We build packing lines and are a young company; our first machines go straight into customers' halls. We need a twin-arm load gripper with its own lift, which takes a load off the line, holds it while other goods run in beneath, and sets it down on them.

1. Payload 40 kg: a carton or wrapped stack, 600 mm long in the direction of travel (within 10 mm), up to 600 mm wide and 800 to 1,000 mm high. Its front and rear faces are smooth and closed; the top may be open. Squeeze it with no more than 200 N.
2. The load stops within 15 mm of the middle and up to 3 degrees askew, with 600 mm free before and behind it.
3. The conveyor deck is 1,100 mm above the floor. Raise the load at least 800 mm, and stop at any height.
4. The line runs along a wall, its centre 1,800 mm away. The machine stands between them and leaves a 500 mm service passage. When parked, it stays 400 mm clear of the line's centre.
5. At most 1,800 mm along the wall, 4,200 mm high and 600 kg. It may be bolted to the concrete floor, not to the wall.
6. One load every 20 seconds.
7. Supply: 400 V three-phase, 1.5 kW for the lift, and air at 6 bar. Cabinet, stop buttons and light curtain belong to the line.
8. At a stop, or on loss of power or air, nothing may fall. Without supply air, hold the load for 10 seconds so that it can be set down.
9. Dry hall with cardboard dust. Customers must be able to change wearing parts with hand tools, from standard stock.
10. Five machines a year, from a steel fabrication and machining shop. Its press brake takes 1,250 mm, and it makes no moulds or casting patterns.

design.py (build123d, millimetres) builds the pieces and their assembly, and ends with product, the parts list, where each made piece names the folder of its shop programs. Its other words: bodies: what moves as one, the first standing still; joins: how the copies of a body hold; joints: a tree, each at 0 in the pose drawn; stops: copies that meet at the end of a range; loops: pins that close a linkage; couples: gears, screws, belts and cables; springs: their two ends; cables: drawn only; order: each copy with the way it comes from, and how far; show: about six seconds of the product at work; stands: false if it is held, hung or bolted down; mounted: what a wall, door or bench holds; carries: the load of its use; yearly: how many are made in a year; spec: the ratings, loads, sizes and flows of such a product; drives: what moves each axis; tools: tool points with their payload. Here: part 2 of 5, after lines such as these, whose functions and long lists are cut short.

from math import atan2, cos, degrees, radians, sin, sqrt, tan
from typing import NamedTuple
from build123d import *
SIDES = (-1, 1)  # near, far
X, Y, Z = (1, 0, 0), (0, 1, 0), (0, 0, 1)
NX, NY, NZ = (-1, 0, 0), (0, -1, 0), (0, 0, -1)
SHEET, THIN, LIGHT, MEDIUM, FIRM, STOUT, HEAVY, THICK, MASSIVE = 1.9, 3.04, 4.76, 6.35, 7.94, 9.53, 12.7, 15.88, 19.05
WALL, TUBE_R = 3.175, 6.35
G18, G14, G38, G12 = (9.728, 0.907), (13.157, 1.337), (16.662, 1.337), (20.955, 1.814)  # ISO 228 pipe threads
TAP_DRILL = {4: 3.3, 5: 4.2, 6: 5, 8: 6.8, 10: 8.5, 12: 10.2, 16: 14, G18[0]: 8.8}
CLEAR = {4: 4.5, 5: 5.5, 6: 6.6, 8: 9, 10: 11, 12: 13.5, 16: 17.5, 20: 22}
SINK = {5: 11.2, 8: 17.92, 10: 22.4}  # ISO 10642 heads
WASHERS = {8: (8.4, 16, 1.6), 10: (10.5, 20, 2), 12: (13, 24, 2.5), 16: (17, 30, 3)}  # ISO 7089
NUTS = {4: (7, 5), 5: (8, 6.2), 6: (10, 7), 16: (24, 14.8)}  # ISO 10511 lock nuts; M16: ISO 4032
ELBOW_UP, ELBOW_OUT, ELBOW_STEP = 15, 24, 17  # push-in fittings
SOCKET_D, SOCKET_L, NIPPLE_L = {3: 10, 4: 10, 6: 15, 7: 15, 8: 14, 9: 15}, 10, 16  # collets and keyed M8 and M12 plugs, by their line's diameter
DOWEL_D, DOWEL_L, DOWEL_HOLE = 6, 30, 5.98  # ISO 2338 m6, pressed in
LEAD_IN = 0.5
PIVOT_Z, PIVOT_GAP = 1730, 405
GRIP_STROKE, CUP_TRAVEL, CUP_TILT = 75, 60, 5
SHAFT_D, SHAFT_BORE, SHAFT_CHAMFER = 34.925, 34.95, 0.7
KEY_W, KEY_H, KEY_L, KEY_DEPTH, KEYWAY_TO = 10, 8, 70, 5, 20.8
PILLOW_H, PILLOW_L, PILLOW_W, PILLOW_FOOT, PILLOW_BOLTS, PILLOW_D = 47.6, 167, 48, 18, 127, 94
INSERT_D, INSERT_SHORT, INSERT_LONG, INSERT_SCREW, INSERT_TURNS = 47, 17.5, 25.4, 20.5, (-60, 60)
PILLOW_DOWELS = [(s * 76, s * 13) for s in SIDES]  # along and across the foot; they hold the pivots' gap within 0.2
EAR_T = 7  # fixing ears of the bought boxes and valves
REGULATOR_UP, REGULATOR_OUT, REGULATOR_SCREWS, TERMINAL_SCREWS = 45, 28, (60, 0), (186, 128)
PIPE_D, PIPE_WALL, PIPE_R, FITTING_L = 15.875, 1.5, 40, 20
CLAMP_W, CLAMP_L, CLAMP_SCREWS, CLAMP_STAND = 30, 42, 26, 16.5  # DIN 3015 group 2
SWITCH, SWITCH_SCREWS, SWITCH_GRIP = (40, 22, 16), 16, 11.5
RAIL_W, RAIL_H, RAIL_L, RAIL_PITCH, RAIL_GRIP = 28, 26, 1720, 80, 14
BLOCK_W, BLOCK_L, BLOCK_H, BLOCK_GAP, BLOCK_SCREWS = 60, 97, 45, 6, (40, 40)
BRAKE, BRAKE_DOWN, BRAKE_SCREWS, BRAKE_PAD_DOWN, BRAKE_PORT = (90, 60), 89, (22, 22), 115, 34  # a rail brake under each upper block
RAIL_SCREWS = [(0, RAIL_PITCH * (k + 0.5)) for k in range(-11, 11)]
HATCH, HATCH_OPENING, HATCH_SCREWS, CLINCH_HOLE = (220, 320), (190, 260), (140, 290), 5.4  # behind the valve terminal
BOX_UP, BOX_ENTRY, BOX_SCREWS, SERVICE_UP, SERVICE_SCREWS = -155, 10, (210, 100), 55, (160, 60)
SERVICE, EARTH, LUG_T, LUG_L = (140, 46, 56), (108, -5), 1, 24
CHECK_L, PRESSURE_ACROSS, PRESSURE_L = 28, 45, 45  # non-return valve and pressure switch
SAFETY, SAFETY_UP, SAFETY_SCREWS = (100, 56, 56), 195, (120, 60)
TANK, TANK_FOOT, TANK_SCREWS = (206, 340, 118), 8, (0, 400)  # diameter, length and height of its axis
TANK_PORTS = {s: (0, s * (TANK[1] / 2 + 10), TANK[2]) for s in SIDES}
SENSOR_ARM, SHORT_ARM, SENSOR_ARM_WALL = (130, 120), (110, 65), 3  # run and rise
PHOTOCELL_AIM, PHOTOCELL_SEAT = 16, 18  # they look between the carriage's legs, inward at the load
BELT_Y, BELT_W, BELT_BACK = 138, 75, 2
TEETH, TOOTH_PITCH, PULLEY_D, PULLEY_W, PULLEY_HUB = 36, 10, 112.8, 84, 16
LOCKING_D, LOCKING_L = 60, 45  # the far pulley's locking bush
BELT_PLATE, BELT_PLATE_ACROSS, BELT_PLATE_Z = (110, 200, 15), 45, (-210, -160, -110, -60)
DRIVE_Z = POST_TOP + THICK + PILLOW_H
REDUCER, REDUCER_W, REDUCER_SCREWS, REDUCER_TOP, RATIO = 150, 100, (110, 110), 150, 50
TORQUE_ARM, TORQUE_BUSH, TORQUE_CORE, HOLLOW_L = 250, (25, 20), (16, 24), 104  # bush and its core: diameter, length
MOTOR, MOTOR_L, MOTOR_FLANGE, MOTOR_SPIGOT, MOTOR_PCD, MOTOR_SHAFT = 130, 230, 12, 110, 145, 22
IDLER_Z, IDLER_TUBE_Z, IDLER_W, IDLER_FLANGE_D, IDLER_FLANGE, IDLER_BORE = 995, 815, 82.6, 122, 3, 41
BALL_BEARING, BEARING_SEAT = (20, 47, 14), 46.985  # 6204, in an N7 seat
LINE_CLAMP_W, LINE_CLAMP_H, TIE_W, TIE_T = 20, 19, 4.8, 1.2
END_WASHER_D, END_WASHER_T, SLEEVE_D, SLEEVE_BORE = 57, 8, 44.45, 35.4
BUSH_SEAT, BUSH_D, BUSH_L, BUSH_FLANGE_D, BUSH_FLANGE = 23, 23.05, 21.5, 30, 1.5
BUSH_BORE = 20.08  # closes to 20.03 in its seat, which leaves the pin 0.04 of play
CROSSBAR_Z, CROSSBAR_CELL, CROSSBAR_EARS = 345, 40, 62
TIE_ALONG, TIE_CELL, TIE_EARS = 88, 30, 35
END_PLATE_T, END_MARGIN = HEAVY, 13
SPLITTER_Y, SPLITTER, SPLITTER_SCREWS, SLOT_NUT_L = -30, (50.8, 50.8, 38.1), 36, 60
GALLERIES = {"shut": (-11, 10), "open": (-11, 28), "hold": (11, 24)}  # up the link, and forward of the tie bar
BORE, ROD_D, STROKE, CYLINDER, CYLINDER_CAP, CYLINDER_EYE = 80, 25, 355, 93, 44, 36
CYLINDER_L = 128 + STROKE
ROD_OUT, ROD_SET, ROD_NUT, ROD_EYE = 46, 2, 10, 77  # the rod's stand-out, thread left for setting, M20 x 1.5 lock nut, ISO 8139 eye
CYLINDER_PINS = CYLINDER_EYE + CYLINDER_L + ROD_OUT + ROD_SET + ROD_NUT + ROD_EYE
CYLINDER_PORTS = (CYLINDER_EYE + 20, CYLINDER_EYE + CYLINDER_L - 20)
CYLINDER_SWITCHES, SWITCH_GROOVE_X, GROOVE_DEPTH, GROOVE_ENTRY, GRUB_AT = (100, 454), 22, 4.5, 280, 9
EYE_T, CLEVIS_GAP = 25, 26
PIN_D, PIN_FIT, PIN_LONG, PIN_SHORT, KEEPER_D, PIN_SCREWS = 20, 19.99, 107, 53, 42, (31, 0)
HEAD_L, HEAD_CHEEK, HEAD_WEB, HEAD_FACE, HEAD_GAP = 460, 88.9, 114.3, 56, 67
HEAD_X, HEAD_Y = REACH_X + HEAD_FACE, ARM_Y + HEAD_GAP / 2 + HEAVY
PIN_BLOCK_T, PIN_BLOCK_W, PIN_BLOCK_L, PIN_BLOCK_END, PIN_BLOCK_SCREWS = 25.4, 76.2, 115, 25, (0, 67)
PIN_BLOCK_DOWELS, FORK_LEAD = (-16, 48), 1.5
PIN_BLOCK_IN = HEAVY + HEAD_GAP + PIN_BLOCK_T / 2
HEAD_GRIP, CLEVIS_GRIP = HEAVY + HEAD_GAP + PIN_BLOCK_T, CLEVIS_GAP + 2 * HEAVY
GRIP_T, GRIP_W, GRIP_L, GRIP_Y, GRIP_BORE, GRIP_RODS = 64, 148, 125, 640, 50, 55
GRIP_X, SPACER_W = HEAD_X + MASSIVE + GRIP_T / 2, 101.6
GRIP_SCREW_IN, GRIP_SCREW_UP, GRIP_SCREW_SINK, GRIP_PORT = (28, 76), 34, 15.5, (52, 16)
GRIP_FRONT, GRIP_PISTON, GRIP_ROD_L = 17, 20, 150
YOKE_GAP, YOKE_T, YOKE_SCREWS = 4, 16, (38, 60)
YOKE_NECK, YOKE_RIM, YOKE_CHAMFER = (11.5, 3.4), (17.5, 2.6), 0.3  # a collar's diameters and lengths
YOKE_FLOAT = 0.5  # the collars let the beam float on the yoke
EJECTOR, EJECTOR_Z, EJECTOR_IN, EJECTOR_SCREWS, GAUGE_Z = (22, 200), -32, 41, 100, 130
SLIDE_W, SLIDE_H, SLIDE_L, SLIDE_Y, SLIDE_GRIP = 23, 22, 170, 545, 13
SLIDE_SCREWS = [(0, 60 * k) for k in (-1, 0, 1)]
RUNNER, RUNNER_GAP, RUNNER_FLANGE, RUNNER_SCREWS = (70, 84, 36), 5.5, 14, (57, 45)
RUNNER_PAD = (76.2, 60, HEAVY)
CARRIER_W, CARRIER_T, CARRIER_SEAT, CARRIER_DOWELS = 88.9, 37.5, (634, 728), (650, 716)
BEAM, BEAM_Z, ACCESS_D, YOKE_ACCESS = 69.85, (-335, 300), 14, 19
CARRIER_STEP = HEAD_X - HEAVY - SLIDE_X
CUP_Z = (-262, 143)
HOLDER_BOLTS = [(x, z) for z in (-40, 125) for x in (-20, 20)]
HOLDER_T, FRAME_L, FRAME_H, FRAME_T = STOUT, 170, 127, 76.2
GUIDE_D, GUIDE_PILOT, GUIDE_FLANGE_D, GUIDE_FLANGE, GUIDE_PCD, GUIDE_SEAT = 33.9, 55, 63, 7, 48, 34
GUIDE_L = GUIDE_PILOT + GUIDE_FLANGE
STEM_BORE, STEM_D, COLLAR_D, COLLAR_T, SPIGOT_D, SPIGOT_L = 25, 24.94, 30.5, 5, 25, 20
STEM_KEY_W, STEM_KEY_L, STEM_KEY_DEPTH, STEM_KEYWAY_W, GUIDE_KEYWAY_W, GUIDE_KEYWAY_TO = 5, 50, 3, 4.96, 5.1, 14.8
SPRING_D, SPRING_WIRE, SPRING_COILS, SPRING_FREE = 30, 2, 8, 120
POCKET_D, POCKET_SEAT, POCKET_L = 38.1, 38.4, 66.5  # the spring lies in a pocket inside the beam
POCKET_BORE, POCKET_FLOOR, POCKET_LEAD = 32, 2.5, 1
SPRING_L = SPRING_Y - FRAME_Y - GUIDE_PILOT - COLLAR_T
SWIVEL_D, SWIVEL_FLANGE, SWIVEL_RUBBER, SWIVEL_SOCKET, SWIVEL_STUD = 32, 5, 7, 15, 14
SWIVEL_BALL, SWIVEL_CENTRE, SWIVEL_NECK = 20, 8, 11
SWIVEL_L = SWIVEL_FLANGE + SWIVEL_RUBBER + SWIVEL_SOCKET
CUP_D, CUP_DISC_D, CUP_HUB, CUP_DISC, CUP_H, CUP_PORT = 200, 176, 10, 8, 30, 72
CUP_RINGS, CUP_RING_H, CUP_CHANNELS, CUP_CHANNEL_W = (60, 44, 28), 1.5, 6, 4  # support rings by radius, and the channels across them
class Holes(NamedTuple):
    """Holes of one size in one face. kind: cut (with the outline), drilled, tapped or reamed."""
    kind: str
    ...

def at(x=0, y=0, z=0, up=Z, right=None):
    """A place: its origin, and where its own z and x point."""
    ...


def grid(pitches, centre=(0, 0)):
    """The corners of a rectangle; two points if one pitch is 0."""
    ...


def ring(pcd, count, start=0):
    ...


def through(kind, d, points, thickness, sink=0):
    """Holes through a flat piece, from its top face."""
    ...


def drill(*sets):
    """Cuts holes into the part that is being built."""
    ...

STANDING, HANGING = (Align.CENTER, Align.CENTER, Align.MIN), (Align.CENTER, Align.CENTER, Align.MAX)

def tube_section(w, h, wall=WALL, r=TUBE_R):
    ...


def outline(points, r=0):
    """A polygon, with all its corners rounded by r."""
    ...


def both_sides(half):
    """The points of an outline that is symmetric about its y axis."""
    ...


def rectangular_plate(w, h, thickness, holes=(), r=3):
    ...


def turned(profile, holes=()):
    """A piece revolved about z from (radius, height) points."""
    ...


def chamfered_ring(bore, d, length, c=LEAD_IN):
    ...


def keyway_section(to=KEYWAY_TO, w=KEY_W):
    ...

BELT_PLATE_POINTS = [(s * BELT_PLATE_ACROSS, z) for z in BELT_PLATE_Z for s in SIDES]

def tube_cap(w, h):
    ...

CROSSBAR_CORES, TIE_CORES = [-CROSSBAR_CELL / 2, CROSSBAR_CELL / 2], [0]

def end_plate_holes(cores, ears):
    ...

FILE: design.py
CROSSBAR_PLATE_HOLES, TIE_PLATE_HOLES = end_plate_holes(CROSSBAR_CORES, CROSSBAR_EARS), end_plate_holes(TIE_CORES, TIE_EARS)
ARM_PAD_HOLES, LINK_PAD_HOLES = ([through("tapped", 8, grid((0, 2 * ears)), HEAVY)] for ears in (CROSSBAR_EARS, TIE_EARS))


def make_crossbar_plate():
    return rectangular_plate(CROSSBAR_CELL, 2 * (CROSSBAR_EARS + END_MARGIN), END_PLATE_T, CROSSBAR_PLATE_HOLES)


def make_tie_plate():
    return rectangular_plate(CROSSBAR_CELL, 2 * (TIE_EARS + END_MARGIN), END_PLATE_T, TIE_PLATE_HOLES)


def make_arm_pad():
    return rectangular_plate(CROSSBAR_CELL, 2 * (CROSSBAR_EARS + END_MARGIN), HEAVY, ARM_PAD_HOLES)


def make_link_pad():
    return rectangular_plate(CROSSBAR_CELL, 2 * (TIE_EARS + END_MARGIN), HEAVY, LINK_PAD_HOLES)


def splitter_port(name, s=0):
    """A gallery's outlet to side s, or its inlet: from below for the grip's air, from the front for the ejectors'."""
    up, forward = GALLERIES[name]
    if s:
        return (s * SPLITTER[0] / 2, up, forward), (s, 0, 0)
    return ((0, up, SPLITTER[2]), Z) if up > 0 else ((0, -SPLITTER[1] / 2, forward), NY)


def splitter_hole(kind, d, port, depth):
    return Holes(kind, d, [port[0]], tuple(-c for c in port[1]), depth, blind=kind == "tapped")


SPLITTER_PORTS = [splitter_port(name, s) for s in (*SIDES, 0) for name in GALLERIES]
SPLITTER_HOLES = [through("drilled", CLEAR[4], grid((SPLITTER_SCREWS, 0)), SPLITTER[2]),
                  *[splitter_hole("drilled", TAP_DRILL[G18[0]], splitter_port(name, 1), SPLITTER[0]) for name in GALLERIES],
                  *[splitter_hole("tapped", G18[0], port, 9) for port in SPLITTER_PORTS]]


def make_splitter():  # three separate galleries, each a tee to both heads
    with BuildPart() as splitter:
        Box(*SPLITTER, align=STANDING)
        drill(*SPLITTER_HOLES)
    return splitter.part


PIN_HOLES = [Holes("tapped", 8, [(0, 0, 0)], NZ, 18, blind=True)]


def stock_pin(length):
    """Its outer end lies on z = 0 and its shank points down."""
    r = PIN_FIT / 2
    return turned([(0, -length), (r - 1, -length), (r, 1 - length), (r, -1), (r - 1, 0), (0, 0)], PIN_HOLES)


def make_long_pin():
    return stock_pin(PIN_LONG)


def make_short_pin():
    return stock_pin(PIN_SHORT)


KEEPER_PLATE_HOLES = [through("cut", CLEAR[8], [(0, 0)], LIGHT), through("cut", CLEAR[5], grid(PIN_SCREWS), LIGHT)]


def make_keeper_plate():  # the pin is drawn against it by an M8 screw, so it can move neither way
    with BuildPart() as plate:
        Cylinder(KEEPER_D / 2, LIGHT, align=STANDING)
        drill(*KEEPER_PLATE_HOLES)
    return plate.part


# ---- Heads
HEAD_SCREW_Z = [s * (PIVOT_GAP / 2 - d) for s in SIDES for d in PIN_BLOCK_SCREWS]
GRIP_POINTS = [(d, s * GRIP_SCREW_UP) for d in GRIP_SCREW_IN for s in SIDES]
HEAD_DOWELS = [*[(HEAD_Y - PIN_BLOCK_IN, s * (PIVOT_GAP / 2 - d)) for s in SIDES for d in PIN_BLOCK_DOWELS], *[(y, 0) for y in CARRIER_DOWELS]]
DOWEL_SEAT = DOWEL_L - HEAVY
# Angle, pin blocks and rail carrier are bolted up and dowelled first; then each fork is reamed through cheek and block in one pass.
HEAD_ANGLE_BORES = [Holes("reamed", DOWEL_HOLE, [(0, HEAD_Y - y, z) for y, z in HEAD_DOWELS], X, DOWEL_L, blind=True),
                    Holes("reamed", PIN_D, [(HEAD_FACE, 0, s * PIVOT_GAP / 2) for s in SIDES], Y, HEAD_GRIP, PIN_D + 2 * LEAD_IN)]
HEAD_ANGLE_HOLES = [
    Holes("tapped", 5, [(HEAD_FACE + x, 0, s * PIVOT_GAP / 2) for s in SIDES for x, _ in grid(PIN_SCREWS)], Y, HEAVY),
    Holes("tapped", 4, [(EJECTOR_IN, 0, s * z) for s in SIDES
                        for z in (EJECTOR_SCREWS / 2, GAUGE_Z - SWITCH_SCREWS / 2, GAUGE_Z + SWITCH_SCREWS / 2)], Y, HEAVY),
    Holes("drilled", 18, [(EJECTOR_IN, 0, s * (EJECTOR_Z + EJECTOR[1] / 2 + ELBOW_UP)) for s in SIDES], Y, HEAVY),
    Holes("drilled", CLEAR[12], [(0, PIN_BLOCK_IN, z) for z in HEAD_SCREW_Z], X, HEAVY),
    Holes("drilled", CLEAR[8], [(0, HEAD_Y - GRIP_Y - d, z) for d, z in GRIP_POINTS], X, HEAVY)]


def make_head_angle():  # the same either way up, so it serves both sides
    with BuildPart() as angle:
        extrude(outline([(0, 0), (HEAD_CHEEK, 0), (HEAD_CHEEK, HEAVY), (HEAVY, HEAVY), (HEAVY, HEAD_WEB), (0, HEAD_WEB)]), HEAD_L / 2, both=True)
        chamfer(angle.edges().filter_by(Axis.Z).group_by(Axis.X)[-1].sort_by(Axis.Y)[-1], FORK_LEAD)
        drill(*HEAD_ANGLE_HOLES, *HEAD_ANGLE_BORES)
    return angle.part


PIN_BLOCK_FACE = HEAD_FACE - HEAVY
PIN_BLOCK_HOLES = [Holes("tapped", 12, [(PIN_BLOCK_FACE, 0, -d) for d in PIN_BLOCK_SCREWS], NX, 21, blind=True)]
PIN_BLOCK_BORES = [Holes("reamed", DOWEL_HOLE, [(PIN_BLOCK_FACE, 0, -d) for d in PIN_BLOCK_DOWELS], NX, DOWEL_SEAT, blind=True),
                   Holes("reamed", PIN_D, [(0, PIN_BLOCK_T / 2, 0)], NY, PIN_BLOCK_T, PIN_D + 2 * LEAD_IN)]


def make_pin_block():  # origin on the head pin
    with BuildPart() as block:
        with Locations((PIN_BLOCK_FACE, 0, PIN_BLOCK_END)):
            Box(PIN_BLOCK_W, PIN_BLOCK_T, PIN_BLOCK_L, align=(Align.MAX, Align.CENTER, Align.MAX))
        chamfer(block.edges().filter_by(Axis.Z).group_by(Axis.X)[0], FORK_LEAD)
        drill(*PIN_BLOCK_HOLES, *PIN_BLOCK_BORES)
    return block.part


RAIL_CARRIER_HOLES = [Holes("tapped", 6, [(x, y, 0) for x, y in SLIDE_SCREWS], NZ, CARRIER_T - CARRIER_STEP),
                      Holes("tapped", 8, [(z, GRIP_Y + d - SLIDE_Y, CARRIER_STEP) for d, z in GRIP_POINTS], NZ, 23, blind=True)]
RAIL_CARRIER_BORES = [Holes("reamed", DOWEL_HOLE, [(0, y - SLIDE_Y, CARRIER_STEP) for y in CARRIER_DOWELS], NZ, DOWEL_SEAT, blind=True)]


def make_rail_carrier():  # origin in the middle of the rail's seat; its raised end lies behind the head's web
    step, end = (y - SLIDE_Y for y in CARRIER_SEAT)
    with BuildPart() as carrier:
        with Locations((0, end, CARRIER_STEP)):
            Box(CARRIER_W, end + SLIDE_L / 2, CARRIER_T, align=(Align.CENTER, Align.MAX, Align.MAX))
        with Locations((0, step)):
            Box(CARRIER_W, step + SLIDE_L / 2, CARRIER_STEP, align=(Align.CENTER, Align.MAX, Align.MIN), mode=Mode.SUBTRACT)
        drill(*RAIL_CARRIER_HOLES, *RAIL_CARRIER_BORES)
    return carrier.part


RUNNER_PAD_HOLES = [through("tapped", 6, grid(RUNNER_SCREWS), THICK)]


def make_runner_pad():  # faced on the welded beam
    with BuildPart() as pad:
        Box(*RUNNER_PAD, align=STANDING)
        drill(*RUNNER_PAD_HOLES)
    return pad.part


def make_yoke_collar():  # its neck is longer than the beam's wall is thick, so the yoke only pushes and pulls
    (neck, length), (rim, t), bore, c = YOKE_NECK, YOKE_RIM, WASHERS[8][0], YOKE_CHAMFER
    return turned([(bore / 2, 0), (neck / 2 - c, 0), (neck / 2, c), (neck / 2, length), (rim / 2, length), (rim / 2, length + t),
                   (bore / 2, length + t)])


GRIP_SPACER_HOLES = [through("drilled", CLEAR[8], grid((GRIP_SCREW_IN[1] - GRIP_SCREW_IN[0], 2 * GRIP_SCREW_UP)), MASSIVE)]


def make_grip_spacer():
    with BuildPart() as spacer:
        Box(SPACER_W, GRIP_W, MASSIVE, align=STANDING)
        drill(*GRIP_SPACER_HOLES)
    return spacer.part


def beam_holes(d, access, points, side):
    """Screw holes in one wall of a beam, and the holes across from them that head and key pass through."""
    return [Holes("drilled", size, [(x, s * BEAM / 2, z) for x, z in points], (0, -s, 0), WALL) for s, size in ((side, d), (-side, access))]


BEAM_HOLES = [*beam_holes(YOKE_NECK[0] + 2 * YOKE_FLOAT, YOKE_ACCESS, grid(YOKE_SCREWS), -1),
              *beam_holes(CLEAR[6], ACCESS_D, [(x, cup + z) for cup in CUP_Z for x, z in HOLDER_BOLTS], 1),
              Holes("cut", POCKET_SEAT, [(0, BEAM / 2, z) for z in CUP_Z], NY, WALL)]


def make_beam():
    with BuildPart() as beam:
        extrude(Plane.XY.offset(BEAM_Z[0]) * tube_section(BEAM, BEAM), BEAM_Z[1] - BEAM_Z[0])
        drill(*BEAM_HOLES)
    return beam.part


def make_beam_cap():
    return tube_cap(BEAM, BEAM)


HOLDER_PLATE_HOLES = [through("tapped", 6, HOLDER_BOLTS, HOLDER_T), through("cut", GUIDE_SEAT, [(0, 0)], HOLDER_T)]


def make_holder_plate():  # origin on the suction plate's axis
    waist, ear = 65, FRAME_L / 2
    with BuildPart() as plate:
        extrude(outline(both_sides([(waist, -72), (waist, 75), (ear, 112), (ear, 130), (waist - 10, 145)]), 5), HOLDER_T)
        drill(*HOLDER_PLATE_HOLES)
    return plate.part


GUIDE_POINTS = ring(GUIDE_PCD, 3, 90)
HOLDER_FRAME_HOLES = [
    Holes("drilled", CLEAR[5], [(x, y, FRAME_T) for x, y in GUIDE_POINTS], NZ, WALL),
    Holes("drilled", CLEAR[8], [(x, y, 0) for x, y in HOLDER_BOLTS[:2]], Z, WALL)]


def make_holder_frame():
    with BuildPart() as frame:
        extrude(Plane.YZ * Pos(0, FRAME_T / 2) * tube_section(FRAME_H, FRAME_T), FRAME_L / 2, both=True)
        Hole(GUIDE_SEAT / 2)
        drill(*HOLDER_FRAME_HOLES)
    return frame.part


STEM_GUIDE_HOLES = [through("drilled", CLEAR[5], GUIDE_POINTS, GUIDE_FLANGE, SINK[5])]


def make_stem_guide():  # its flange lies on z = 0
    bore, r, flange, end, tip, c = STEM_BORE / 2, GUIDE_D / 2, GUIDE_FLANGE_D / 2, -GUIDE_PILOT, GUIDE_FLANGE, LEAD_IN
    with BuildPart() as guide:
        revolve(Plane.XZ * outline([(bore + c, end), (r - c, end), (r, end + c), (r, 0), (flange, 0), (flange, tip - c), (flange - c, tip),
                                    (bore + c, tip), (bore, tip - c), (bore, end + c)]), Axis.Z)
        extrude(keyway_section(GUIDE_KEYWAY_TO, GUIDE_KEYWAY_W), GUIDE_L, both=True, mode=Mode.SUBTRACT)
        drill(*STEM_GUIDE_HOLES)
    return guide.part


STEM_L = GUIDE_L + CUP_TRAVEL
STEM_HOLES = [Holes("tapped", 12, [(0, 0, 0)], NZ, SWIVEL_STUD + 4, blind=True)]


def make_stem():  # M12 for the swivel, a collar and a spigot for the spring, and a keyway against turning
    r, back, c = STEM_D / 2, -STEM_L - COLLAR_T, LEAD_IN
    with BuildPart() as stem:
        revolve(Plane.XZ * outline([
            (0, back - SPIGOT_L), (SPIGOT_D / 2 - 1, back - SPIGOT_L), (SPIGOT_D / 2, back - SPIGOT_L + 1), (SPIGOT_D / 2, back),
            (COLLAR_D / 2, back), (COLLAR_D / 2, -STEM_L), (r, -STEM_L), (r, -c), (r - c, 0), (0, 0)]), Axis.Z)
        drill(*STEM_HOLES)
        with BuildSketch(Plane.YZ.offset(r)):
            with Locations((0, -STEM_L / 2)):
                SlotOverall(STEM_KEY_L, STEM_KEYWAY_W, rotation=90)
        extrude(amount=-STEM_KEY_DEPTH, mode=Mode.SUBTRACT)
    return stem.part


def make_spring_pocket():  # seats and guides the spring; the holder plate shuts it in
    r, bore, c = POCKET_D / 2, POCKET_BORE / 2, POCKET_LEAD
    return turned([(0, 0), (r, 0), (r, POCKET_L), (bore + c, POCKET_L), (bore, POCKET_L - c), (bore, POCKET_FLOOR), (0, POCKET_FLOOR)])


def make_spring():
    return plain_ring(SPRING_D - 2 * SPRING_WIRE, SPRING_D, SPRING_L)


# ---- Standard parts
def plain_ring(bore, d, length):
    with BuildPart() as part:
        Cylinder(d / 2, length, align=STANDING)
        Hole(bore / 2)
    return part.part


def make_screw(standard, d, length):
    """ISO4762 cap, ISO7380 button, ISO10642 countersunk or ISO4026 set screw, with its hexagon socket."""
    r, socket = d / 2, {4: 3, 5: 4, 6: 5, 8: 6, 10: 8, 12: 10}.get(d)
    if standard == "ISO4762":
        rim = {4: 7, 5: 8.5, 6: 10, 8: 13, 10: 16, 12: 18}[d] / 2
        head = [(r, 0), (rim, 0), (rim, 0.9 * d), (0.9 * rim, d)]
    elif standard == "ISO7380":
        rim, socket = {4: 7.6, 5: 9.5, 6: 10.5, 10: 17.5}[d] / 2, 0.6 * d
        head = [(r, 0), (rim, 0), (rim, 0.08 * d), (0.9 * rim, 0.22 * d), (0.45 * rim, 0.55 * d)]
    elif standard == "ISO10642":
        head, socket = [(r, r - SINK[d] / 2), (SINK[d] / 2, 0)], 0.6 * d
    else:
        head, socket = [(r, 0)], r
    top = head[-1][1]
    with BuildPart() as screw:
        revolve(Plane.XZ * outline([(0, -length), (r - 0.6, -length), (r, 0.6 - length), *head, (0, top)]), Axis.Z)
        with BuildSketch(Plane.XY.offset(top)):
            RegularPolygon(socket / 2, 6, major_radius=False)
        extrude(amount=-0.4 * d, mode=Mode.SUBTRACT)
    return screw.part


def make_bolt(length):  # ISO 4017 M16
    with BuildPart() as bolt:
        with BuildSketch():
            RegularPolygon(NUTS[16][0] / 2, 6, major_radius=False)
        extrude(amount=10)
        Cylinder(8, length, align=HANGING)
        chamfer(bolt.edges().sort_by(Axis.Z)[0], 0.6)
    return bolt.part


def make_nut(d):
    with BuildPart() as nut:
        with BuildSketch():
            RegularPolygon(NUTS[d][0] / 2, 6, major_radius=False)
            Circle(d / 2, mode=Mode.SUBTRACT)
        extrude(amount=NUTS[d][1])
    return nut.part


def make_washer(d):
    return plain_ring(*WASHERS[d])


def make_key(w=KEY_W, h=KEY_H, length=KEY_L):
    with BuildPart() as key:
        with BuildSketch():
            SlotOverall(length, w, rotation=90)
        extrude(amount=h)
    return key.part


def make_dowel():
    r, c = DOWEL_D / 2, DOWEL_D / 10
    return turned([(0, 0), (r - c, 0), (r, c), (r, DOWEL_L - c), (r - c, DOWEL_L), (0, DOWEL_L)])


def make_clinch_nut():  # M4
    return turned([(2, -0.9), (CLINCH_HOLE / 2, -0.9), (CLINCH_HOLE / 2, 0), (3.95, 0), (3.95, 2), (2, 2)])


def make_hole_plug():
    r = ACCESS_D / 2 + 0.04
    return turned([(0, 0), (r - 1.2, 0), (r - 1.2, -6), (r - 0.6, -6), (r, -5), (r, 0), (r + 1.5, 0), (r + 0.5, 1.5), (0, 1.5)])


def make_bush():
    bore = BUSH_BORE / 2
    return turned([(bore, BUSH_FLANGE - BUSH_L), (BUSH_D / 2 - LEAD_IN, BUSH_FLANGE - BUSH_L), (BUSH_D / 2, BUSH_FLANGE - BUSH_L + 1),
                   (BUSH_D / 2, 0), (BUSH_FLANGE_D / 2, 0), (BUSH_FLANGE_D / 2, BUSH_FLANGE), (bore, BUSH_FLANGE)])


def make_inner_ring():
    return plain_ring(BALL_BEARING[0], 28.6, BALL_BEARING[2])


def make_outer_ring():
    return plain_ring(28.7, *BALL_BEARING[1:])


def make_buffer(d, height, thread, stud):
    return turned([(0, -stud), (thread / 2, -stud), (thread / 2, 0), (d / 2, 0), (d / 2, height / 2), (0.3 * d, height), (0, height)])


# ---- Bought units
def make_pillow_block():  # its two dowel holes are reamed in a jig that locates on the bore
    with BuildPart() as housing:
        with Locations((-PILLOW_H, 0)):
            Box(PILLOW_FOOT, PILLOW_L, PILLOW_W, align=(Align.MIN, Align.CENTER, Align.CENTER))
        fillet(housing.edges().filter_by(Axis.X), 14)
        with BuildSketch():
            Circle(PILLOW_D / 2)
            Rectangle(PILLOW_H - 1, PILLOW_D, align=(Align.MAX, Align.CENTER))
        extrude(amount=15, both=True)
        Hole(INSERT_D / 2 + 0.05)
        Cylinder(31.05, 14.1, mode=Mode.SUBTRACT)
        drill(Holes("drilled", 15, [(PILLOW_FOOT - PILLOW_H, y, 0) for _, y in grid((0, PILLOW_BOLTS))], NX, PILLOW_FOOT),
              Holes("reamed", DOWEL_D, [(PILLOW_FOOT - PILLOW_H, *p) for p in PILLOW_DOWELS], NX, PILLOW_FOOT))
    return housing.part


INSERT_HOLES = [Holes("tapped", 8, [(INSERT_D / 2 * u, INSERT_D / 2 * v, INSERT_SCREW)], (-u, -v, 0), 8) for turn in INSERT_TURNS
                for u, v in ring(2, 1, turn)]


def make_pillow_insert():
    with BuildPart() as insert:
        with Locations((0, 0, -INSERT_SHORT)):
            Cylinder(INSERT_D / 2, INSERT_SHORT + INSERT_LONG, align=STANDING)
        Cylinder(31, 14)
        Hole(SHAFT_BORE / 2)
        drill(*INSERT_HOLES)
    return insert.part


def rail_section(play=0, w=RAIL_W, h=RAIL_H):
    half, waist = w / 2 + play, w / 2 - 4 + play
    return outline(both_sides([(half, 0), (half, h - 18 + play), (waist, h - 14 + play), (waist, h - 10 - play), (half, h - 6 - play), (half, h - 2),
                               (half - 2, h + play)]))


def make_rail():
    with BuildPart() as rail:
        extrude(Plane.XZ * rail_section(), RAIL_L / 2, both=True)
        with Locations(*[(x, y, RAIL_H) for x, y in RAIL_SCREWS]):
            CounterBoreHole(CLEAR[8] / 2, 7, RAIL_H - RAIL_GRIP)
    return rail.part


def make_guide_block():
    with BuildPart() as block:
        with Locations((0, 0, BLOCK_GAP)):
            Box(BLOCK_W, 70, BLOCK_H - BLOCK_GAP, align=STANDING)
            Box(BLOCK_W - 2, BLOCK_L, BLOCK_H - BLOCK_GAP - 2, align=STANDING)
        extrude(Plane.XZ * rail_section(0.03), BLOCK_L / 2, both=True, mode=Mode.SUBTRACT)
        drill(Holes("tapped", 8, [(x, y, BLOCK_H) for x, y in grid(BLOCK_SCREWS)], NZ, 10))
    return block.part


def add_socket(d, place):
    """The collet or plug for a line of diameter d."""
    with Locations(place):
        Cylinder(SOCKET_D[d] / 2, SOCKET_L, align=STANDING)
        Cylinder(d / 2, SOCKET_L, align=STANDING, mode=Mode.SUBTRACT)


def make_rail_brake():  # springs wedge its jaws on the rail, and air opens them; the outer port is plugged
    with BuildPart() as brake:
        with Locations((0, 0, BLOCK_GAP)):
            Box(*BRAKE, BLOCK_H - BLOCK_GAP, align=STANDING)
        with Locations(*[at(s * 31, -BRAKE[1] / 2, 22, up=NY) for s in SIDES]):
            Cylinder(13, 36, align=STANDING)
        extrude(Plane.XZ * rail_section(0.15), BRAKE[1], both=True, mode=Mode.SUBTRACT)
        for s in SIDES:
            add_socket(4, at(s * BRAKE[0] / 2, 0, BRAKE_PORT, up=(s, 0, 0)))
        drill(Holes("tapped", 8, [(x, y, BLOCK_H) for x, y in grid(BRAKE_SCREWS)], NZ, 10))
    return brake.part


def make_grip_rail():
    with BuildPart() as rail:
        extrude(Plane.XZ * rail_section(0, SLIDE_W, SLIDE_H), SLIDE_L / 2, both=True)
        with Locations(*[(x, y, SLIDE_H) for x, y in SLIDE_SCREWS]):
            CounterBoreHole(CLEAR[6] / 2, 5.5, SLIDE_H - SLIDE_GRIP)
    return rail.part


def make_runner():  # a flanged block, screwed from the rail's side
    w, length, h = RUNNER
    with BuildPart() as runner:
        with Locations((0, 0, RUNNER_GAP)):
            Box(45, length, h - RUNNER_GAP - 1, align=STANDING)
        with Locations((0, 0, h)):
            Box(w, 58, RUNNER_FLANGE, align=HANGING)
        extrude(Plane.XZ * rail_section(0.03, SLIDE_W, SLIDE_H), length / 2, both=True, mode=Mode.SUBTRACT)
        with Locations(*grid(RUNNER_SCREWS)):
            Hole(CLEAR[6] / 2)
    return runner.part


PULLEY_SCREW = (PULLEY_W + PULLEY_HUB) / 2


def toothed_wheel():
    with BuildPart() as wheel:
        with BuildSketch():
            Circle(PULLEY_D / 2)
            with PolarLocations(PULLEY_D / 2, TEETH):
                add(outline([(-2.6, -2.6), (0.5, -4), (0.5, 4), (-2.6, 2.6)]), mode=Mode.SUBTRACT)
        extrude(amount=PULLEY_W / 2 - 2, both=True)
        with Locations(*[(0, 0, s * (PULLEY_W / 2 - 1)) for s in SIDES]):
            Cylinder(60, 2)
    return wheel.part


def make_pulley():
    with BuildPart() as pulley:
        add(toothed_wheel())
        Cylinder(30, PULLEY_W / 2 + PULLEY_HUB, align=STANDING)
        Hole(SHAFT_BORE / 2)
        extrude(keyway_section(), PULLEY_W, both=True, mode=Mode.SUBTRACT)
        drill(Holes("tapped", 8, [(-30, 0, PULLEY_SCREW)], X, 14))
    return pulley.part


def make_phasing_pulley():  # turns freely while the belts are tensioned, and is then locked where they pull alike
    with BuildPart() as pulley:
        add(toothed_wheel())
        with Locations((0, 0, PULLEY_W / 2)):
            CounterBoreHole(SLEEVE_BORE / 2, LOCKING_D / 2, (PULLEY_W + LOCKING_L) / 2)
    return pulley.part


def make_locking_bush():  # its screws draw two cones together, which press on shaft and pulley
    with BuildPart() as bush:
        Cylinder(LOCKING_D / 2 + 0.02, LOCKING_L)
        with Locations(*[(x, y, LOCKING_L / 2) for x, y in ring((LOCKING_D + SHAFT_D) / 2, 8)]):
            Cylinder(5, 6, align=STANDING)
        Hole(SHAFT_D / 2 - 0.02)
    return bush.part


def make_torque_bush():  # rubber in a thin steel shell
    return turned(chamfered_ring(TORQUE_CORE[0], TORQUE_BUSH[0] + 0.08, TORQUE_BUSH[1]))


def make_torque_core():
    return plain_ring(10.1, *TORQUE_CORE)


def make_belt():
    with BuildPart() as belt:
        with BuildSketch():
            SlotCenterToCenter(DRIVE_Z - IDLER_Z, PULLEY_D + 2 * BELT_BACK, rotation=90)
            SlotCenterToCenter(DRIVE_Z - IDLER_Z, PULLEY_D, rotation=90, mode=Mode.SUBTRACT)
        extrude(amount=BELT_W / 2, both=True)
    return belt.part


def make_belt_plate():
    w, length, t = BELT_PLATE
    with BuildPart() as plate:
        with Locations((0, (BELT_PLATE_Z[0] + BELT_PLATE_Z[-1]) / 2)):
            Box(w, length, t, align=HANGING)
            Box(BELT_W + 1, length, BELT_BACK, align=HANGING, mode=Mode.SUBTRACT)
        with Locations(*BELT_PLATE_POINTS):
            Hole(CLEAR[8] / 2)
    return plate.part


MOTOR_POINTS = ring(MOTOR_PCD, 4, 45)


def make_reducer():  # output along y, input along z
    with BuildPart() as case:
        Box(REDUCER, REDUCER_W, REDUCER)
        fillet(case.edges().filter_by(Axis.Y), 14)
        Cylinder(REDUCER_W / 2 - 2, REDUCER_TOP, align=STANDING)
        with Locations((0, 0, REDUCER_TOP)):
            Box(MOTOR, MOTOR, 20, align=HANGING)
            Cylinder(MOTOR_SPIGOT / 2 + 0.02, 4, align=HANGING, mode=Mode.SUBTRACT)
        Cylinder(20.05, REDUCER_TOP, align=STANDING, mode=Mode.SUBTRACT)
        with Locations((0, 0, 80)):
            Cylinder(36.05, 20.1, align=STANDING, mode=Mode.SUBTRACT)
        with Locations(at(up=Y)):
            Cylinder(60, REDUCER_W - 24, mode=Mode.SUBTRACT)
            Hole(27.55)
            with Locations(*grid(REDUCER_SCREWS)):
                Hole(CLEAR[10] / 2)
        drill(Holes("tapped", 8, [(x, y, REDUCER_TOP) for x, y in MOTOR_POINTS], NZ, 17))
    return case.part


def make_reducer_output():  # hollow shaft with its crown wheel
    with BuildPart() as output:
        Cylinder(27.5, HOLLOW_L)
        Cylinder(36, REDUCER_W - 24.1)
        with Locations((0, 0, 20.5)):
            Cylinder(58, 12, align=STANDING)
        Hole(SHAFT_BORE / 2)
        extrude(keyway_section(), REDUCER_W, both=True, mode=Mode.SUBTRACT)
    return output.part


def make_reducer_input():  # bevel pinion, planetary stage and keyed hub
    with BuildPart() as pinion:
        revolve(Plane.XZ * outline([(0, 38), (14, 38), (20, 58), (20, 80.05), (36, 80.05), (36, 100.05), (20, 100.05), (20, 142),
                                    (MOTOR_SHAFT / 2, 142), (MOTOR_SHAFT / 2, 102), (0, 102)]), Axis.Z)
        with Locations((MOTOR_SHAFT / 2, 0, 102)):
            Box(5.6, 6, 40, align=STANDING, mode=Mode.SUBTRACT)
    return pinion.part


# Diameter, start and end of the shaft's end, its bearing seat, the magnets, the rear shaft, the brake disc, the encoder's shaft and its disc
ROTOR = [(MOTOR_SHAFT, -45, 0), (30, 0, 30), (68, 30, 140), (24, 140, 165), (84, 165, 171), (16, 171, 205), (44, 205, 208)]
MOTOR_SOCKETS = (110, 170)


def make_motor():  # stator, brake and encoder housing, with power and feedback sockets
    with BuildPart() as motor:
        with BuildSketch():
            RectangleRounded(MOTOR, MOTOR, 8)
        extrude(amount=MOTOR_L - 40)
        with Locations(*[(x, y, MOTOR_FLANGE) for x, y in grid((MOTOR - 20, MOTOR - 20))]):
            Box(30, 30, MOTOR_L, align=STANDING, mode=Mode.SUBTRACT)
        Cylinder(48, MOTOR_L, align=STANDING)
        Cylinder(MOTOR_SPIGOT / 2, 3.5, align=HANGING)
        with Locations(*[at(0, MOTOR / 2, z, up=Y) for z in MOTOR_SOCKETS]):
            Cylinder(13, 30, align=STANDING)
        for d, start, end in ROTOR:
            with Locations((0, 0, (start + end) / 2)):
                Cylinder(d / 2 + 0.05, end - start + 0.1, mode=Mode.SUBTRACT)
        with Locations(*MOTOR_POINTS):
            Hole(CLEAR[8] / 2)
    return motor.part


def make_motor_rotor():
    with BuildPart() as rotor:
        for d, start, end in ROTOR:
            with Locations((0, 0, start)):
                Cylinder(d / 2, end - start, align=STANDING)
        with Locations((MOTOR_SHAFT / 2, 0, -26)):
            Box(5, 6, 32)
    return rotor.part


def switch_groove(play=0):
    """A T-slot that opens toward +x, with its mouth on the origin."""
    wide, neck, lip = 3.25 - play, 2.55 - play, -1.5
    half = [(4 * play - GROOVE_DEPTH, wide), (lip, wide), (lip, neck), (GROOVE_DEPTH, neck)]
    return outline([*half, *[(x, -y) for x, y in reversed(half)]])


def make_swing_cylinder():  # origin on the rear pin; ports and switch groove face +y
    with BuildPart() as barrel:
        with BuildSketch(Plane.XY.offset(CYLINDER_EYE)):
            RectangleRounded(CYLINDER - 3, CYLINDER - 3, 14)
            with PolarLocations((CYLINDER - 3) / 2, 4):
                with Locations(*grid((0, 2 * SWITCH_GROOVE_X))):
                    add(switch_groove(), mode=Mode.SUBTRACT)
        extrude(amount=CYLINDER_L)
        with Locations((SWITCH_GROOVE_X, (CYLINDER - 3) / 2, GROOVE_ENTRY)):
            Box(6.5, 2 * GROOVE_DEPTH, 32, mode=Mode.SUBTRACT)
        with BuildSketch(Plane.XY.offset(CYLINDER_EYE), Plane.XY.offset(CYLINDER_EYE + CYLINDER_L - 38)):
            RectangleRounded(CYLINDER, CYLINDER, 9)
        extrude(amount=38)
        with Locations((0, 0, CYLINDER_EYE)):
            Box(CYLINDER - 6, CYLINDER - 6, 9, align=HANGING)
            Cylinder(22.5, CYLINDER_L + 24, align=STANDING)
        with BuildSketch(Plane.XZ):
            Circle(21)
            Rectangle(42, CYLINDER_EYE, align=(Align.CENTER, Align.MIN))
            Circle(PIN_D / 2 + 0.01, mode=Mode.SUBTRACT)
        extrude(amount=EYE_T / 2, both=True)
        with Locations((0, 0, CYLINDER_EYE + CYLINDER_CAP)):
            Cylinder(BORE / 2, CYLINDER_L - 2 * CYLINDER_CAP, align=STANDING, mode=Mode.SUBTRACT)
            Cylinder(ROD_D / 2 + 0.03, CYLINDER_L, align=STANDING, mode=Mode.SUBTRACT)
        with Locations(*[(x, y, CYLINDER_EYE + CYLINDER_L) for x, y in grid((72, 72))]):
            Hole(5, 14)
        with Locations(at(0, -CYLINDER / 2, CYLINDER_PORTS[0], up=NY)):  # the end lock: a sprung bolt drops behind the piston when it is home
            Cylinder(15, 20, align=STANDING)
            Cylinder(5, 26, align=STANDING)
        ports = [(0, CYLINDER / 2, z) for z in CYLINDER_PORTS]
        drill(Holes("tapped", G38[0], ports, NY, 12), Holes("drilled", 8, ports, NY, 22),
              *[Holes("drilled", 8, [(0, 28, z)], (0, 0, -s), 25) for s, z in zip(SIDES, CYLINDER_PORTS)])
    return barrel.part

def make_swing_piston():  # piston, rod, lock nut and spherical rod eye
    with BuildPart() as piston:
        with Locations((0, 0, CYLINDER_EYE + CYLINDER_CAP)):
            Cylinder(BORE / 2 - 0.03, CYLINDER_L - 2 * CYLINDER_CAP - STROKE, align=STANDING)
            Cylinder(ROD_D / 2, CYLINDER_PINS - CYLINDER_EYE - CYLINDER_CAP - 20, align=STANDING)
        with BuildSketch(Plane.XY.offset(CYLINDER_PINS - ROD_EYE - ROD_NUT)):
            RegularPolygon(15, 6, major_radius=False)
        extrude(amount=22)
        with Locations(at(0, 0, CYLINDER_PINS, up=Y)):
            Cylinder(25, 18)
            Cylinder(14, EYE_T)
            Hole(PIN_D / 2 + 0.01)
    return piston.part


GRIP_PORTS = [(GRIP_T / 2, s * GRIP_PORT[0], -GRIP_PORT[1]) for s in SIDES]


def make_grip_cylinder():  # origin on its front face; the yoke moves along +z
    with BuildPart() as body:
        with BuildSketch():
            RectangleRounded(GRIP_T, GRIP_W, 3)
            with PolarLocations(GRIP_T / 2, 2):
                with Locations((0, 0), *grid((0, 32))):
                    add(switch_groove(), mode=Mode.SUBTRACT)
            with Locations(*grid((0, 2 * GRIP_RODS))):
                Circle(12.53, mode=Mode.SUBTRACT)
        extrude(amount=-GRIP_L)
        with Locations((0, 0, -GRIP_FRONT)):
            Cylinder(GRIP_BORE / 2, GRIP_STROKE + GRIP_PISTON, align=HANGING, mode=Mode.SUBTRACT)
        Cylinder(10.03, GRIP_FRONT, align=HANGING, mode=Mode.SUBTRACT)
        with Locations((0, 0, -GRIP_L)):
            Cylinder(GRIP_BORE / 2 + 1, 4, align=STANDING, mode=Mode.SUBTRACT)
        with Locations(*[at(GRIP_T / 2, z, -d, up=X) for d, z in GRIP_POINTS]):
            CounterBoreHole(CLEAR[8] / 2, 7.5, GRIP_SCREW_SINK)
        drill(Holes("tapped", G14[0], GRIP_PORTS, NX, 11))
    return body.part


def make_grip_yoke():  # yoke, two guide rods and piston
    with BuildPart() as yoke:
        with BuildSketch(Plane.XY.offset(YOKE_GAP)):
            RectangleRounded(GRIP_T - 4, GRIP_W - 4, 3)
        extrude(amount=YOKE_T)
        with Locations(*[(x, y, YOKE_GAP) for x, y in grid((0, 2 * GRIP_RODS))]):
            Cylinder(12.5, GRIP_ROD_L, align=HANGING)
        with Locations((0, 0, YOKE_GAP)):
            Cylinder(10, YOKE_GAP + GRIP_FRONT + GRIP_STROKE, align=HANGING)
        with Locations((0, 0, -GRIP_FRONT - GRIP_STROKE)):
            Cylinder(GRIP_BORE / 2 - 0.03, GRIP_PISTON, align=HANGING)
        drill(through("tapped", 8, grid(YOKE_SCREWS), YOKE_GAP + YOKE_T)._replace(depth=YOKE_T))
    return yoke.part


def make_cylinder_switch():  # a grub screw lifts it against the lips of its groove
    with BuildPart() as switch:
        extrude(Plane.ZX * switch_groove(0.05), 15, both=True)
        drill(Holes("tapped", 3, [(0, GRUB_AT, GROOVE_DEPTH)], NZ, 2 * GROOVE_DEPTH))
    return switch.part


def make_swivel_ball():  # the three parts of a swivel have their origin on the back of the suction plate
    with BuildPart() as ball:
        with BuildSketch(Plane.XY.offset(-SWIVEL_L)):
            RegularPolygon(SWIVEL_D / 2, 6, major_radius=False)
        extrude(amount=SWIVEL_FLANGE)
        with Locations((0, 0, -SWIVEL_L)):
            Cylinder(6, SWIVEL_STUD, align=HANGING)
            Cylinder(SWIVEL_NECK / 2, SWIVEL_L - SWIVEL_CENTRE, align=STANDING)
        with Locations((0, 0, -SWIVEL_CENTRE)):
            Sphere(SWIVEL_BALL / 2)
    return ball.part


def make_swivel_socket():
    with BuildPart() as socket:
        with BuildSketch():
            RegularPolygon(SWIVEL_D / 2, 6, major_radius=False)
        extrude(amount=-SWIVEL_SOCKET)
        Cylinder(G12[0] / 2, SWIVEL_STUD, align=STANDING)
        with Locations((0, 0, -SWIVEL_CENTRE)):
            Sphere(SWIVEL_BALL / 2 + 0.03, mode=Mode.SUBTRACT)
    return socket.part


def make_swivel_rubber():  # squeezed between ball stud and socket, it sets the plate square again with 0.5 N m a degree
    with BuildPart() as rubber:
        with Locations((0, 0, SWIVEL_FLANGE - SWIVEL_L)):
            Cylinder(SWIVEL_D / 2 - 0.5, SWIVEL_RUBBER + 0.8, align=STANDING)
        Hole(8)
    return rubber.part


def make_cup_plate():
    hub, disc, front = 25, CUP_DISC_D / 2, CUP_HUB + CUP_DISC
    with BuildPart() as plate:
        revolve(Plane.XZ * outline([(0, 0), (hub, 0), (hub + 5, CUP_HUB), (disc, CUP_HUB), (disc, front), (0, front)]), Axis.Z)
        with Locations((0, -CUP_PORT, CUP_HUB)):
            Cylinder(10, 4, align=HANGING)
        drill(Holes("tapped", G12[0], [(0, 0, 0)], Z, front), Holes("tapped", G14[0], [(0, -CUP_PORT, CUP_HUB - 4)], Z, CUP_DISC + 4))
    return plate.part


def make_cup_seal():  # pulled over the plate's rim; support rings inside a thin lip, with channels that lead the vacuum to the whole face
    disc, back, rim, face = CUP_DISC_D / 2, CUP_HUB + CUP_DISC, CUP_D / 2, CUP_HUB + CUP_DISC + 5
    bead = [(disc, back), (disc, CUP_HUB), (disc - 3, CUP_HUB), (disc - 3, CUP_HUB - 2.5), (disc + 3, CUP_HUB - 2.5), (disc + 3, back)]
    ribs = [p for r in CUP_RINGS for p in ((r + 2, face), (r + 1, face + CUP_RING_H), (r - 1, face + CUP_RING_H), (r - 2, face))]
    with BuildPart() as seal:
        revolve(Plane.XZ * outline([(11, back), *bead, (rim, CUP_H - 2), (rim, CUP_H), (rim - 3, CUP_H), (rim - 16, face), *ribs,
                                    (11, face)]), Axis.Z)
        with BuildSketch(Plane.XY.offset(face)):
            with PolarLocations(CUP_PORT / 2, CUP_CHANNELS, -90):
                Rectangle(CUP_PORT, CUP_CHANNEL_W)
        extrude(amount=CUP_RING_H, mode=Mode.SUBTRACT)
        with Locations((0, -CUP_PORT, face)):
            Hole(4)
    return seal.part


def make_elbow(thread, top=0, outlets=1):
    """A push-in elbow; with a top, a flow control with its setting screw."""
    heights = [ELBOW_UP + k * ELBOW_STEP for k in range(outlets)]
    with BuildPart() as elbow:
        Cylinder(thread[0] / 2, 8, align=HANGING)
        with BuildSketch():
            RegularPolygon(thread[0] / 2 + 2, 6, major_radius=False)
        extrude(amount=5)
        Cylinder(8.4, heights[-1] + 9 + top, align=STANDING)
        with Locations(*[at(0, 0, z, up=X) for z in heights]):
            Cylinder(8, ELBOW_OUT, align=STANDING)
            Cylinder(3, ELBOW_OUT, align=STANDING, mode=Mode.SUBTRACT)
        with Locations((0, 0, -8)):
            Cylinder(3.5, heights[-1] + 12, align=STANDING, mode=Mode.SUBTRACT)
    return elbow.part


def make_nipple():  # straight push-in fitting, G1/8 for an 8 hose
    with BuildPart() as nipple:
        Cylinder(G18[0] / 2, 5.5, align=HANGING)
        with BuildSketch():
            RegularPolygon(7, 6, major_radius=False)
        extrude(amount=NIPPLE_L - 4)
        Cylinder(6.5, NIPPLE_L, align=STANDING)
        with Locations((0, 0, NIPPLE_L)):
            CounterBoreHole(3, 4, NIPPLE_L - 2)
    return nipple.part


def make_ejector():  # air enters at the top, vacuum leaves at the bottom; the gauge port and the plug are in its sides
    side, length = EJECTOR
    with BuildPart() as ejector:
        with Locations((0, EJECTOR_Z)):
            Box(side, length, side, align=STANDING)
        chamfer(ejector.edges().filter_by(Axis.Y).group_by(Axis.Z)[-1], 3)
        with Locations(*grid((0, EJECTOR_SCREWS))):
            Hole(CLEAR[4] / 2)
        drill(*[Holes("tapped", G14[0], [(0, EJECTOR_Z + s * length / 2, side / 2)], (0, -s, 0), 10) for s in SIDES])
    return ejector.part


def make_switch():  # a block sensor with two sunk screws
    with BuildPart() as switch:
        Box(*SWITCH, align=STANDING)
        fillet(switch.edges().filter_by(Axis.Z), 3)
        with Locations(*[(x, y, SWITCH[2]) for x, y in grid((SWITCH_SCREWS, 0))]):
            CounterBoreHole(CLEAR[4] / 2, 4, SWITCH[2] - SWITCH_GRIP)
    return switch.part


def make_photocell():  # clamps on the end of its tube, and looks along x
    with BuildPart() as cell:
        Box(26, 22, 44, align=STANDING)
        fillet(cell.edges().filter_by(Axis.Z), 3)
        with Locations(at(13, 0, 32, up=X)):
            Cylinder(8, 3, align=STANDING)
        Cylinder(PIPE_D / 2, PHOTOCELL_SEAT, align=STANDING, mode=Mode.SUBTRACT)
    return cell.part


def make_grommet():  # plugs the end of a sensor arm
    bore, plug, rim = 2.1, PIPE_D / 2 - SENSOR_ARM_WALL + 0.25, PIPE_D / 2
    return turned([(bore, -8), (plug - 1, -8), (plug, -7), (plug, 0), (rim, 0), (rim - 1, 3), (bore, 3)])


def make_pipe_fitting():  # push-in reducer from the pipe to an 8 hose
    pipe = PIPE_D / 2
    return turned([(pipe, -16), (11, -16), (11, 4), (7.5, 8), (7.5, FITTING_L), (4, FITTING_L), (4, 4), (3, 4), (3, 0), (pipe, 0)])


def make_air_tank():  # lies along y on a foot rail
    d, length, high = TANK

    def vessel(wall):
        with BuildPart() as body:
            with Locations(at(0, 0, high, up=Y)):
                Cylinder(d / 2 - wall, length - 2 * wall)
            fillet(body.edges().filter_by(GeomType.CIRCLE), 45 - wall)
        return body.part

    outside, room = vessel(0), vessel(2)
    with BuildPart() as tank:
        add(outside)
        Box(50, TANK_SCREWS[1] + 40, TANK_FOOT, align=STANDING)
        with Locations(*grid((0, length / 2))):
            Box(50, 5, high - d / 2 + 10, align=STANDING)
        add(room, mode=Mode.SUBTRACT)
        with Locations(*[at(*port, up=(0, -s, 0)) for s, port in TANK_PORTS.items()]):
            Cylinder(12, 12, align=STANDING)
        drill(through("drilled", CLEAR[10], grid(TANK_SCREWS), TANK_FOOT),
              *[Holes("tapped", G14[0], [port], (0, -s, 0), 12) for s, port in TANK_PORTS.items()])
    return tank.part


def make_pipe_clamp(stand):
    with BuildPart() as clamp:
        Box(CLAMP_W, CLAMP_L, stand + CLAMP_STAND, align=STANDING)
        fillet(clamp.edges().filter_by(Axis.Z), 5)
        with Locations(at(0, 0, stand, up=X)):
            Hole(PIPE_D / 2)
        with Locations(*grid((0, CLAMP_SCREWS))):
            Hole(CLEAR[6] / 2)
    return clamp.part


def add_ears(screws):
    """The fixing plate of a bought box or valve, for M5 screws."""
    Box(screws[0] + 14, screws[1] + 20, EAR_T, align=STANDING)
    drill(through("drilled", CLEAR[5], grid(screws), EAR_T))


def make_connector_box():
    with BuildPart() as box:
        Box(190, 140, 80, align=STANDING)
        fillet(box.edges().filter_by(Axis.Z), 8)
        add_ears(BOX_SCREWS)
        with Locations(*[(s * 82, 70, 42) for s in SIDES]):  # cable entry frames
            Box(24, 2 * BOX_ENTRY, 76)
        with Locations(*[at(x, -70, 40, up=NY) for x in (-60, 0, 60)]):
            Cylinder(15, 28, align=STANDING)
    return box.part


SERVICE_PORTS = {s: (s * SERVICE[0] / 2, 0, SERVICE[2] / 2) for s in SIDES}  # outlet, inlet
PRESSURE_PORT = (PRESSURE_ACROSS, SERVICE[1] / 2, SERVICE[2] / 2)
SAFETY_INLET, SAFETY_OUTLET, SAFETY_PLUG = (-SAFETY[0] / 2, 0, SAFETY[2] / 2), (-25, 0, SAFETY[2]), (-15, -SAFETY[1] / 2, 44)


def make_service_unit():  # lockable shut-off valve that vents the machine, filter and regulator
    with BuildPart() as unit:
        Box(*SERVICE, align=STANDING)
        add_ears(SERVICE_SCREWS)
        with Locations(at(0, 0, 30, up=NY)):
            Cylinder(21, 100, align=STANDING)
            Cylinder(16, 65, align=HANGING)
        with Locations((0, 0, SERVICE[2])):
            Cylinder(20, 14, align=STANDING)
        drill(*[Holes("tapped", G38[0], [port], (-s, 0, 0), 12) for s, port in SERVICE_PORTS.items()],
              Holes("tapped", G14[0], [PRESSURE_PORT], NY, 10))
    return unit.part


def make_non_return_valve():  # keeps the tank full when the supply fails or is shut off
    with BuildPart() as valve:
        Cylinder(G38[0] / 2, 9, align=HANGING)
        with BuildSketch():
            RegularPolygon(11, 6, major_radius=False)
        extrude(amount=CHECK_L)
        with Locations((0, 0, CHECK_L)):
            CounterBoreHole(4, G38[0] / 2, 12)
    return valve.part


def make_pressure_switch():
    with BuildPart() as switch:
        Cylinder(G14[0] / 2, 8, align=HANGING)
        with BuildSketch():
            RegularPolygon(9.5, 6, major_radius=False)
        extrude(amount=8)
        Cylinder(9, PRESSURE_L, align=STANDING)
        add_socket(4, at(z=PRESSURE_L))
    return switch.part


def make_safety_valve():  # two valves in series, each with its coil; either one shuts off the drives' air and vents it
    w, h, t = SAFETY
    with BuildPart() as valve:
        Box(w, h, t, align=STANDING)
        add_ears(SAFETY_SCREWS)
        with Locations(*[at(s * w / 4, h / 2, t / 2 + 4, up=Y) for s in SIDES]):
            Box(30, 30, 28, align=STANDING)
        with Locations(at(w / 2, 0, t / 2, up=X)):  # silencer
            Cylinder(13, 60, align=STANDING)
        add_socket(6, at(*SAFETY_PLUG, up=NY))
        drill(Holes("tapped", G38[0], [SAFETY_INLET], X, 12), Holes("tapped", G38[0], [SAFETY_OUTLET], NZ, 12))
    return valve.part


def make_bleed_valve():  # empties the tank for service
    with BuildPart() as valve:
        Cylinder(G14[0] / 2, 8, align=HANGING)
        with BuildSketch():
            RegularPolygon(9.5, 6, major_radius=False)
        extrude(amount=36)
        Hole(3)
        with Locations(at(0, 9.5, 20, up=Y)):
            Box(8, 28, 14, align=STANDING)
    return valve.part


def make_inlet_plug():  # DN 7.2 coupling plug for the shop's air hose
    with BuildPart() as plug:
        revolve(Plane.XZ * outline([(0, -9), (G38[0] / 2, -9), (G38[0] / 2, 0), (6, 0), (6, 13), (4.7, 14), (4.7, 17), (6, 18), (6, 20), (5, 21),
                                    (5, 26), (0, 26)]), Axis.Z)
        with BuildSketch():
            RegularPolygon(9.5, 6, major_radius=False)
        extrude(amount=6)
        Hole(3.6)
    return plug.part


def make_earth_lug():  # on a masked spot of the supply plate
    with BuildPart() as lug:
        with BuildSketch():
            Circle(6)
            Rectangle(6, LUG_L, align=(Align.CENTER, Align.MAX))
            Circle(3.2, mode=Mode.SUBTRACT)
        extrude(amount=LUG_T)
        with Locations(at(0, -LUG_L, 3.2, up=Y)):
            Cylinder(2.9, 11, align=STANDING)
    return lug.part


def make_line_clamp(lines, stand, screws):  # a comb with a soft seat for each line
    with BuildPart() as clamp:
        Box(screws[0] + 12, LINE_CLAMP_W, LINE_CLAMP_H, align=STANDING)
        fillet(clamp.edges().filter_by(Axis.Z), 3)
        with BuildSketch(Plane.XZ):
            for d, across in lines.values():
                with Locations((across, 0)):
                    SlotCenterToCenter(2 * stand, d + 0.4, rotation=90)
        extrude(amount=LINE_CLAMP_W / 2, both=True, mode=Mode.SUBTRACT)
        drill(through("drilled", CLEAR[5], grid(screws), LINE_CLAMP_H))
    return clamp.part


def make_cable_tie(w, h, r):  # as it lies round a member and its lines
    with BuildPart() as tie:
        extrude(tube_section(w + 2 * TIE_T, h + 2 * TIE_T, TIE_T, r + TIE_T), TIE_W / 2, both=True)
        with Locations((-w / 2 - 2.5, 0)):
            Box(5, 8, 8)
    return tie.part


def make_regulator():
    with BuildPart() as regulator:
        Box(44, 44, 50, align=STANDING)
        add_ears(REGULATOR_SCREWS)
        with Locations(at(0, 0, REGULATOR_OUT, up=Y)):
            Cylinder(17, 85, align=STANDING)
            Cylinder(20, 110, align=HANGING)
            with Locations((0, 0, -110)):
                Cone(6, 20, 18, align=HANGING)
        drill(*[Holes("tapped", G14[0], [(s * 22, 0, REGULATOR_OUT + 8)], (-s, 0, 0), 10) for s in SIDES])
    return regulator.part
